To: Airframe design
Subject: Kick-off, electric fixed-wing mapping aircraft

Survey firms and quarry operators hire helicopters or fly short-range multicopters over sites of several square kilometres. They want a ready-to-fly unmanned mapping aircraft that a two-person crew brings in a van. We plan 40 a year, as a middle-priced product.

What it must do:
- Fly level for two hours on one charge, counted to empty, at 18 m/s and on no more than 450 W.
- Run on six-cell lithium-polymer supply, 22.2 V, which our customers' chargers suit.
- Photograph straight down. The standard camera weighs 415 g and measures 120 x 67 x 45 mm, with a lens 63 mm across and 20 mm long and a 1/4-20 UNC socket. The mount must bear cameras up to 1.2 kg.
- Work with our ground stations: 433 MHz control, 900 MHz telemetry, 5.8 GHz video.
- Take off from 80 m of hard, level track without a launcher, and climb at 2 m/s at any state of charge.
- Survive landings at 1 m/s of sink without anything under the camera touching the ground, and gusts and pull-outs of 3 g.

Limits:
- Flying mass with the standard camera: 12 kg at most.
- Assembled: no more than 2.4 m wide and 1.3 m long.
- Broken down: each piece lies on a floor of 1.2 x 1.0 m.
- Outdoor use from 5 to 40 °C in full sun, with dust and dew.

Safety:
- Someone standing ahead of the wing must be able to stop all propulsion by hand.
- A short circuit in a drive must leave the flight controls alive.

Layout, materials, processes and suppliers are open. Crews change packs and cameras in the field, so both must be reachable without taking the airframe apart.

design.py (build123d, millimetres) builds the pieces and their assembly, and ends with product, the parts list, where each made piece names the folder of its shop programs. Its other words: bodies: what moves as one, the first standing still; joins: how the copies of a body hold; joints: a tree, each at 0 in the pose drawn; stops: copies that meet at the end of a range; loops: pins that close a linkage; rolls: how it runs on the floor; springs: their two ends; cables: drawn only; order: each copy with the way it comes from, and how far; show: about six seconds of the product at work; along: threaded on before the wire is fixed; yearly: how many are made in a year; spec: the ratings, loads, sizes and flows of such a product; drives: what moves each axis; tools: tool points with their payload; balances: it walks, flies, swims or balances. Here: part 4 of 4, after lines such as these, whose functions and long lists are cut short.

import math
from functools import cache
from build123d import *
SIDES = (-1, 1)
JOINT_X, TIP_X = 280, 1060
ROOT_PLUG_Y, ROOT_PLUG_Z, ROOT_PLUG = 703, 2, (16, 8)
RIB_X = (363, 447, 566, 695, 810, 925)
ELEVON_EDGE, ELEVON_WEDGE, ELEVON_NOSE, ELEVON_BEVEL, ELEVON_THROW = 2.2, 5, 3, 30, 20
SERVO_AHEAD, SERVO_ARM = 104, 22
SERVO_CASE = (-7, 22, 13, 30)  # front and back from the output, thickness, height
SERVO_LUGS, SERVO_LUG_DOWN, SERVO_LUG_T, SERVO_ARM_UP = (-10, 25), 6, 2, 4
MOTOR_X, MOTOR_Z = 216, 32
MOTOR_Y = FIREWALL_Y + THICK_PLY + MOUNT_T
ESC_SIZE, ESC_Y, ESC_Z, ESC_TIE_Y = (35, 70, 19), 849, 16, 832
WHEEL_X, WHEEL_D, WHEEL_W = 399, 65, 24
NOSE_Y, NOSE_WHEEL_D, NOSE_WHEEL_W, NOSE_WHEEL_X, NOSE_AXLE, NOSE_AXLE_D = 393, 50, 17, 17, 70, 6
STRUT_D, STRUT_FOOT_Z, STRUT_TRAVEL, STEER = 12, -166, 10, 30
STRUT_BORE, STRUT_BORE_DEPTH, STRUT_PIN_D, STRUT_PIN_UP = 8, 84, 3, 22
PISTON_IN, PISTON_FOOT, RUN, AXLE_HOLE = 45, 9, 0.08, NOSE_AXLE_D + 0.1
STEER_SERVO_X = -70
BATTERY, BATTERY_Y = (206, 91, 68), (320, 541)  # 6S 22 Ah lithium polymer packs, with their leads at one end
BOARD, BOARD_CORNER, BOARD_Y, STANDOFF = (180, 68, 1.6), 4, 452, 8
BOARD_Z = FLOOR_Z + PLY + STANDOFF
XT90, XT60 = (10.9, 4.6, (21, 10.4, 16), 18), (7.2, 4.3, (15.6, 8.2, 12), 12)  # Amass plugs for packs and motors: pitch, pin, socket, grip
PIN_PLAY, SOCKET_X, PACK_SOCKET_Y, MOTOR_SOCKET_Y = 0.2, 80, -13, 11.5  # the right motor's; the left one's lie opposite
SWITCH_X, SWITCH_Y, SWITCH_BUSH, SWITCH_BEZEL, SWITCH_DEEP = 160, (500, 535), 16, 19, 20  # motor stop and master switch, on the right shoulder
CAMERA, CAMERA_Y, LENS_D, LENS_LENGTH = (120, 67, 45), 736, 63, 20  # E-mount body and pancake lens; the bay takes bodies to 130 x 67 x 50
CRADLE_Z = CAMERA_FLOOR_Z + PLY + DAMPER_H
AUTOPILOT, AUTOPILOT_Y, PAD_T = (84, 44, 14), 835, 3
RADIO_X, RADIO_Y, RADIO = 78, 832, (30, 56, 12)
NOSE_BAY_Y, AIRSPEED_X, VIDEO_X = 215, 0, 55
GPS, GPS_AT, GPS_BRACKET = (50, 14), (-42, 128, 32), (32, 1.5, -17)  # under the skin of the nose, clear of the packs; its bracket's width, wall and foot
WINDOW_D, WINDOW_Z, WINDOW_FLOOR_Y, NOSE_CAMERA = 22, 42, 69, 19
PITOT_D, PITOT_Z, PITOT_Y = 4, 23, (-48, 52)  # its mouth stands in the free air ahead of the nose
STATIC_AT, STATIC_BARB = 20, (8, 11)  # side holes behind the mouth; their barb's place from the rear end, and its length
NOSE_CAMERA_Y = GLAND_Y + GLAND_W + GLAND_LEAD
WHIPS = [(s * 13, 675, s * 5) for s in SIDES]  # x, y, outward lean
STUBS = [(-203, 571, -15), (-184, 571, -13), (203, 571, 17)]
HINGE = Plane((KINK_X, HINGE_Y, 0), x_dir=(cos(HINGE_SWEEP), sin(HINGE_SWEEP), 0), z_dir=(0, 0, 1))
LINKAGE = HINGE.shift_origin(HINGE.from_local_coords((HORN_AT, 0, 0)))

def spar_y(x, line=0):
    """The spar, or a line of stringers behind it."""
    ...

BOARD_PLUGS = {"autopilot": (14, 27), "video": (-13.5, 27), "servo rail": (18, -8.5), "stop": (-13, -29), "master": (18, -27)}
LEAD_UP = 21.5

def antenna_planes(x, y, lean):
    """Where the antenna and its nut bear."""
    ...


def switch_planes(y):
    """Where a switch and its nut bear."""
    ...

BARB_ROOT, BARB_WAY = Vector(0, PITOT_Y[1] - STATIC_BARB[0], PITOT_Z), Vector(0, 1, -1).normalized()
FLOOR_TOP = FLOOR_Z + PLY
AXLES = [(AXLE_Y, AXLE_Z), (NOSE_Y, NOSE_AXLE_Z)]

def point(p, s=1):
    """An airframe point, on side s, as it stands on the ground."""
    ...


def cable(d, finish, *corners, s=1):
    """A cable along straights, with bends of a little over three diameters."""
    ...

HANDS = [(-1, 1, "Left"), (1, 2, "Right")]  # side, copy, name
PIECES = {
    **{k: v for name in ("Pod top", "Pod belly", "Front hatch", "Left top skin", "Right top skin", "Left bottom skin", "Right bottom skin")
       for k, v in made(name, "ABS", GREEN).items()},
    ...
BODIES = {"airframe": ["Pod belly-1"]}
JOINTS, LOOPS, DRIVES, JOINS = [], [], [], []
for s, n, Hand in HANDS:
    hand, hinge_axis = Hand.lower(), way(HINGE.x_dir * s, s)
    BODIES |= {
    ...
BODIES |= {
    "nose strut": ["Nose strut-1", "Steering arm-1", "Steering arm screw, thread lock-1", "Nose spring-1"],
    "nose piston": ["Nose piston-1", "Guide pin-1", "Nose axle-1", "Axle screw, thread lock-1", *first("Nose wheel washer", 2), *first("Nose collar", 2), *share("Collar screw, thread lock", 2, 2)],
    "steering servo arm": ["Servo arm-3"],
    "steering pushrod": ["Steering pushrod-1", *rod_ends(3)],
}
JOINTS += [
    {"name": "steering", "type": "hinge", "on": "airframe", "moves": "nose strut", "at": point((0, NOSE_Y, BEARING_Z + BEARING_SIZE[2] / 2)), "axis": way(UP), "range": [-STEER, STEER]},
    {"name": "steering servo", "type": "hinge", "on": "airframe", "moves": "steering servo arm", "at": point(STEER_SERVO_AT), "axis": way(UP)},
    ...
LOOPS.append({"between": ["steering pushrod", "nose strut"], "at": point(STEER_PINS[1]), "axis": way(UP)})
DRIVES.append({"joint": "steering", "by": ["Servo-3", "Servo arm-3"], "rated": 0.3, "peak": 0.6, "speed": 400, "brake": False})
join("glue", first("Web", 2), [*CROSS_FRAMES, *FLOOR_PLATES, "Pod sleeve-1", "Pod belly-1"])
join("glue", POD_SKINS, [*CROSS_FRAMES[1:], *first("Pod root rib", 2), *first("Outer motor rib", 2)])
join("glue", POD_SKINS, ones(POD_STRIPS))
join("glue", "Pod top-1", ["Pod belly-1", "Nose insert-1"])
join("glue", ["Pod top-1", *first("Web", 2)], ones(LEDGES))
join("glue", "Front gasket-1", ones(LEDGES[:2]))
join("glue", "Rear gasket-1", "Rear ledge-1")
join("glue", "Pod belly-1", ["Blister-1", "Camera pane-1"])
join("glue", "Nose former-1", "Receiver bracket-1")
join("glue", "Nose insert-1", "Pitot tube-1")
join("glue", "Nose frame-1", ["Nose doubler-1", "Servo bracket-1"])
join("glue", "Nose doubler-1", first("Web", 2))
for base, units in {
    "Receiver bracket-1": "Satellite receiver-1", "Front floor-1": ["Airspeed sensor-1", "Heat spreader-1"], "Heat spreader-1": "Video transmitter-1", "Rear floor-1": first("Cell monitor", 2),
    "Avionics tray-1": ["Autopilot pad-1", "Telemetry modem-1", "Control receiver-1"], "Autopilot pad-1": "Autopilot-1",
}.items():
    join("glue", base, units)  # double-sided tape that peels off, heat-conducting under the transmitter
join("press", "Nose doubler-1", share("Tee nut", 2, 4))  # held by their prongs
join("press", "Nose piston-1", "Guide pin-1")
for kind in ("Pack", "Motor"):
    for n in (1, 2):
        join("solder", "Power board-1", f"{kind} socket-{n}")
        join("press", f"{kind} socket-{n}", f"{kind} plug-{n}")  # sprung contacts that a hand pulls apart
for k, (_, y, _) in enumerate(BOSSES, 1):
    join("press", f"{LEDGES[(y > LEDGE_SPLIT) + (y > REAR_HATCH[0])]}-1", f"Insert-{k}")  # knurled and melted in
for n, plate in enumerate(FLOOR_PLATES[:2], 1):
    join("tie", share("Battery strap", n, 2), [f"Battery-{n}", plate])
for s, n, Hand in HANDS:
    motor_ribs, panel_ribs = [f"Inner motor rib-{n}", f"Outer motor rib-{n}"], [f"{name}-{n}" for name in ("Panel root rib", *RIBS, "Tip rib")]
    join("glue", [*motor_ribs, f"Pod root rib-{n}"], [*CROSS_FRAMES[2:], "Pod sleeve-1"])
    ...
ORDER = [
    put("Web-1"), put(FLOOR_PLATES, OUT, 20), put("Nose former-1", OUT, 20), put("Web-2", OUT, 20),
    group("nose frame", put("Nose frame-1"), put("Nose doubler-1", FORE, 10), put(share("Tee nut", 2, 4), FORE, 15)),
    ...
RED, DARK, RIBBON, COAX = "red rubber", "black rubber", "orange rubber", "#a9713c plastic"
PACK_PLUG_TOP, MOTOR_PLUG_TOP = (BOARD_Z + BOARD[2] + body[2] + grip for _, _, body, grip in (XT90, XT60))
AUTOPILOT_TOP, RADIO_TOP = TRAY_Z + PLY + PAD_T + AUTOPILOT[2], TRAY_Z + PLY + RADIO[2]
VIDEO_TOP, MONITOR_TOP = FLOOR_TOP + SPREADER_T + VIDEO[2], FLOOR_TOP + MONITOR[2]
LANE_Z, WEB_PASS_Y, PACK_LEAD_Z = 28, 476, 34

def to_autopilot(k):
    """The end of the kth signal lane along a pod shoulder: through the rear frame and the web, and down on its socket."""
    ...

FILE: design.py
def from_board(name, z):
    """From a small plug of the power board, behind the motor's plug and out through the right web."""
    x, y = BOARD_PLUGS[name]
    return [(x, BOARD_Y + y, BOARD_Z + BOARD[2] + 6), (x, BOARD_Y + y, z), (62, WEB_PASS_Y, z)]


def to_switch(y):
    plane = switch_planes(y)[0]
    return [plane.offset(-SWITCH_DEEP - 9).origin, plane.offset(-SWITCH_DEEP).origin]


def from_antenna(place, reach):
    plane = antenna_planes(*place)[0]
    return [plane.offset(-6).origin, plane.offset(-reach).origin]


# Supply rails
#   22.2 V, 2 x 42 A: two 6S 22 Ah packs that are never joined; the front one drives the right motor, the rear one the left. Each goes by 10 AWG leads and an
#       XT90 plug to the power board, through its own 60 A fuse, shunt and transistor switch, and by an XT60 plug and 12 AWG leads to its 80 A controller.
#       The motor's winding keeps full throttle within those 42 A, even standing with a full pack, so only its time is limited: after 30 s the autopilot holds each motor to 500 W. The autopilot reads each shunt to count the charge.
#       The red stop switch cuts both motors, and so does the master switch; the transmitter's throttle cut and the autopilot's failsafe stop them in flight.
#       The packs don't switch off by themselves: their cell monitors warn the autopilot, which then flies home.
#   22.2 V, 2.5 A peak: from whichever pack is fuller, ahead of the motors' fuses, by a 5 A fuse and a diode each, through the master switch to the three rails below.
#   6 V, 4.8 A peak: converter on the power board to the autopilot's servo rail, which feeds the three servos (1.6 A each, stalled).
#   5 V, 2 A: second converter, with the voltage and both current signals, to the autopilot, which feeds receivers, modem and airspeed sensor.
#   22.2 V, 0.3 A, behind a fuse of its own: video transmitter, which feeds the nose camera. The mapping camera has its own cell and a shutter lead.
# Air comes in at three slots in the belly, passes the video transmitter and the controllers, and leaves round the motors.
# The servos hold their own potentiometers, and the controllers sense back-EMF. There are no brakes or fans.
CABLES = []
for s, pack_y in zip(SIDES, BATTERY_Y[::-1]):
    for k, colour in zip(SIDES, (RED, DARK)):
        y, lane = BOARD_Y + s * (PACK_SOCKET_Y + k * XT90[0] / 2), 127 + 3.5 * k
        CABLES.append(cable(5.5, colour, (BATTERY[0] / 2, pack_y - s * k * 4, PACK_LEAD_Z), (lane, pack_y - s * k * 4, PACK_LEAD_Z), (lane, BOARD_Y - s * 62, PACK_LEAD_Z + 4),
                            (lane, y, 53), (SOCKET_X, y, 53), (SOCKET_X, y, PACK_PLUG_TOP), s=s))
        y = BOARD_Y + s * (MOTOR_SOCKET_Y - k * XT60[0] / 2)
        lane, low, inlet = (151, 27, MOTOR_X + 8) if s * k < 0 else (158, 21, MOTOR_X - 8)
        CABLES.append(cable(4.5, colour, (SOCKET_X, y, MOTOR_PLUG_TOP), (SOCKET_X, y, 37), (lane, y, 37), (lane, 600, low), (lane, 799, low), (inlet, 799, low), (inlet, ESC_Y - ESC_SIZE[1] / 2, low), s=s))
for s in SIDES:
    phase_z, servo_lead = MOTOR_Z + LEAD_UP, LINKAGE.from_local_coords((-SERVO_ARM_UP - SERVO_CASE[3], 15 - SERVO_AHEAD, 2))
    CABLES += [
        *(cable(3.5, DARK, (x, ESC_Y + ESC_SIZE[1] / 2, 31), (x, 890.5, 31), (x, 903, phase_z), (x, MOTOR_Y, phase_z), s=s) for x in (MOTOR_X - 4, MOTOR_X, MOTOR_X + 4)),
        cable(2.2, RIBBON, (MOTOR_X - 14, ESC_Y - ESC_SIZE[1] / 2, 25), (MOTOR_X - 14, 806, 25), (170, 806, 25), (140, 814, 25), (38, 814, 25), (38, 814, AUTOPILOT_TOP), s=s),
        cable(2.2, RIBBON, servo_lead, servo_lead - HINGE.x_dir * 18, *((x, spar_y(x, 2.5), ROOT_PLUG_Z) for x in (RIB_X[3] - 20, RIB_X[0])), (JOINT_X + 12, ROOT_PLUG_Y, ROOT_PLUG_Z), s=s),
        cable(2.2, RIBBON, (JOINT_X - 12, ROOT_PLUG_Y, ROOT_PLUG_Z), (230, ROOT_PLUG_Y, ROOT_PLUG_Z), (200, 725, 12), (136, 725, 14), (136, 760, LANE_Z), *to_autopilot(3)[1:], s=s),
    ]
CABLES += [
    cable(3, DARK, (-GPS_AT[0], GPS_AT[1] + GPS[0] / 2, GPS_AT[2] + 5), (-GPS_AT[0], 170, GPS_AT[2] + 5), (80, 208, 14), (124, 208, 14), (124, 330, LANE_Z), *to_autopilot(0), s=-1),
    cable(2.2, DARK, (AIRSPEED_X, 220, FLOOR_TOP + 10), (AIRSPEED_X, 220, 20), (128, 220, 20), (128, 330, LANE_Z), *to_autopilot(1), s=-1),
    cable(2.2, RIBBON, (-STEER_SERVO_X - SERVO_CASE[0], NOSE_Y, 9), (92, NOSE_Y, 9), (92, 418, 16), (132, 418, 16), (132, 520, LANE_Z), *to_autopilot(2), s=-1),
    cable(2.2, RED, *from_board("video", 17), (126, WEB_PASS_Y, 17), (126, 214, 14), (VIDEO_X, 214, 14), (VIDEO_X, 214, VIDEO_TOP)),
    cable(3, DARK, *from_board("autopilot", 13), (124, WEB_PASS_Y, 13), (124, 540, LANE_Z), *to_autopilot(0)),
    cable(3, RED, *from_board("servo rail", 21), (128, WEB_PASS_Y, 21), (128, 540, LANE_Z), *to_autopilot(1)),
    cable(2.2, DARK, *from_board("stop", 29), (144, WEB_PASS_Y, 29), *to_switch(SWITCH_Y[0])),
    cable(3, RED, *from_board("master", 25), (140, WEB_PASS_Y, 25), (140, 515, 27), *to_switch(SWITCH_Y[1])),
    cable(2.2, DARK, (0, NOSE_CAMERA_Y + NOSE_CAMERA, WINDOW_Z), (0, 108, WINDOW_Z), (VIDEO_X, 180, 18), (VIDEO_X, 202, 18), (VIDEO_X, 202, VIDEO_TOP)),
    cable(4.5, "clear silicone", (0, PITOT_Y[1], PITOT_Z), (0, 70, PITOT_Z), (4, 168, 6), (4, 190, FLOOR_TOP + 5), (4, NOSE_BAY_Y - 12, FLOOR_TOP + 5)),  # total pressure
    cable(4, "clear silicone", BARB_ROOT + BARB_WAY * STATIC_BARB[1], BARB_ROOT + BARB_WAY * (STATIC_BARB[1] + 10), (-4, 168, 4), (-4, 190, FLOOR_TOP + 5), (-4, NOSE_BAY_Y - 12, FLOOR_TOP + 5)),  # static pressure
    cable(3, RIBBON, (BATTERY[0] / 2, BATTERY_Y[0] + 25, 4), (120, BATTERY_Y[0] + 25, 4), (120, 408, 4), (96, 408, 6), (96, 408, MONITOR_TOP)),
    cable(3, RIBBON, (BATTERY[0] / 2, BATTERY_Y[1] + 15, 6), (118, BATTERY_Y[1] + 15, 6), (118, 578, 6), (94, 596, 6), (88, 606, 6), (88, 606, MONITOR_TOP), s=-1),
    cable(2.2, DARK, (80, 408, MONITOR_TOP), (80, 408, 12), (132, 408, 12), (132, 490, 17), (132, 560, LANE_Z), *to_autopilot(2)),
    cable(2.2, DARK, (80, 608, MONITOR_TOP), (80, 608, 35), (80, 790, 35), (30, 846, 35), (30, 846, AUTOPILOT_TOP), s=-1),
    cable(2.2, DARK, (-CAMERA[0] / 2, 745, 30), (-72, 745, 30), (-72, 788, 30), (0, 788, 30), (0, 822, 30), (0, 822, AUTOPILOT_TOP)),
    *(cable(1.4, core, (RADIO_X - RADIO[0] / 2, y, 6), (AUTOPILOT[0] / 2, y, 6), s=s) for s in SIDES for core, y in ((DARK, 841), (RED, 845), (RIBBON, 849))),
    *(cable(2, COAX, *from_antenna(place, 18 + 3 * k), (72 + 4 * k, 686 - 6 * k, 58), (72 + 4 * k, 765, 36), (72 + 4 * k, 822, 36), (72 + 4 * k, 822, RADIO_TOP)) for k, place in enumerate(WHIPS)),
    *(cable(2, COAX, *from_antenna(place, 20), (-140 - 4 * k, 585 + 8 * k, 35 + 3 * k), (-140 - 4 * k, 640, 36), (-140 - 4 * k, 760, 30), (-140 - 4 * k, 818 + 3 * k, 20), (-RADIO_X - 4 * k, 818 + 3 * k, 20), (-RADIO_X - 4 * k, 818 + 3 * k, RADIO_TOP))
      for k, place in enumerate(STUBS[:2])),
    cable(2, COAX, *from_antenna(STUBS[2], 20), (140, 545, 20), (134, 360, 20), (134, 226, 18), (VIDEO_X, 226, 18), (VIDEO_X, 226, VIDEO_TOP)),
]


def flying(turns, left, right, steering, roll):
    return {"left propeller": -360 * turns, "right propeller": 360 * turns, "left elevon": left, "right elevon": right, "steering": steering, "roll": roll}


product = {
    "name": "Fixed-wing mapping UAV, twin-propeller flying wing",
    "yearly": 40,
    "pieces": PIECES,
    "bodies": BODIES,
    "joins": JOINS,
    "joints": JOINTS,
    "loops": LOOPS,
    "stops": [{"joint": "nose suspension", "at": 0, "between": ["Guide pin-1", "Nose strut-1"]}, {"joint": "nose suspension", "at": STRUT_TRAVEL, "between": ["Nose piston-1", "Nose strut-1"]}],
    "springs": [{"copy": "Nose spring-1", "from": ["nose piston", point((0, NOSE_Y, STRUT_FOOT_Z + PISTON_IN))], "to": ["nose strut", point((0, NOSE_Y, STRUT_FOOT_Z + STRUT_BORE_DEPTH))]}],
    "drives": DRIVES,
    "rolls": {"along": [0, -1, 0], "wheels": [[f"{Hand.lower()} {leg.lower()} wheel", f"{leg} tyre-{n}"] for leg in ("Main", "Nose") for _, n, Hand in HANDS]},
    "tools": [{"on": "Camera cradle-1", "at": point((0, CAMERA_Y, CRADLE_Z)), "payload_kg": 1.2}],  # the most that the cradle bears, for any camera that fits the bay
    "balances": True,  # it flies; it stands on its wheels with either pack in, so they are changed one at a time
    "cables": CABLES,
    "order": ORDER,
    "show": [
        {"move": flying(1, ELEVON_THROW, -ELEVON_THROW, 0, 0), "seconds": 1},
        {"move": flying(3, -ELEVON_THROW, ELEVON_THROW, STEER, 0), "seconds": 1},
        {"move": flying(6, 0, 0, -STEER, 40), "seconds": 1},
        {"move": flying(10, 0, 0, 0, 200), "seconds": 1},
        {"move": flying(20, ELEVON_THROW, ELEVON_THROW, 0, 900), "seconds": 2, "steady": True},
    ],
    "spec": {
        "grams": 10800,
        "size": [2180, 1080, None], "volts": 22.2, "use": "aircraft, outdoor",
        "watts": 450, "run_hours": 2,
        "loads": [  # a landing at 1 m/s of sink on the main wheels, and the nose wheels' drag
            *({"on": f"Main leg-{n}", "newtons": 400, "way": [0, 0, 1], "at": point((WHEEL_X, *AXLES[0]), s)} for s, n, _ in HANDS),
            {"on": "Nose axle-1", "newtons": 52, "way": [0, 1, 0], "at": point((0, *AXLES[1]))},
        ],
    },
}
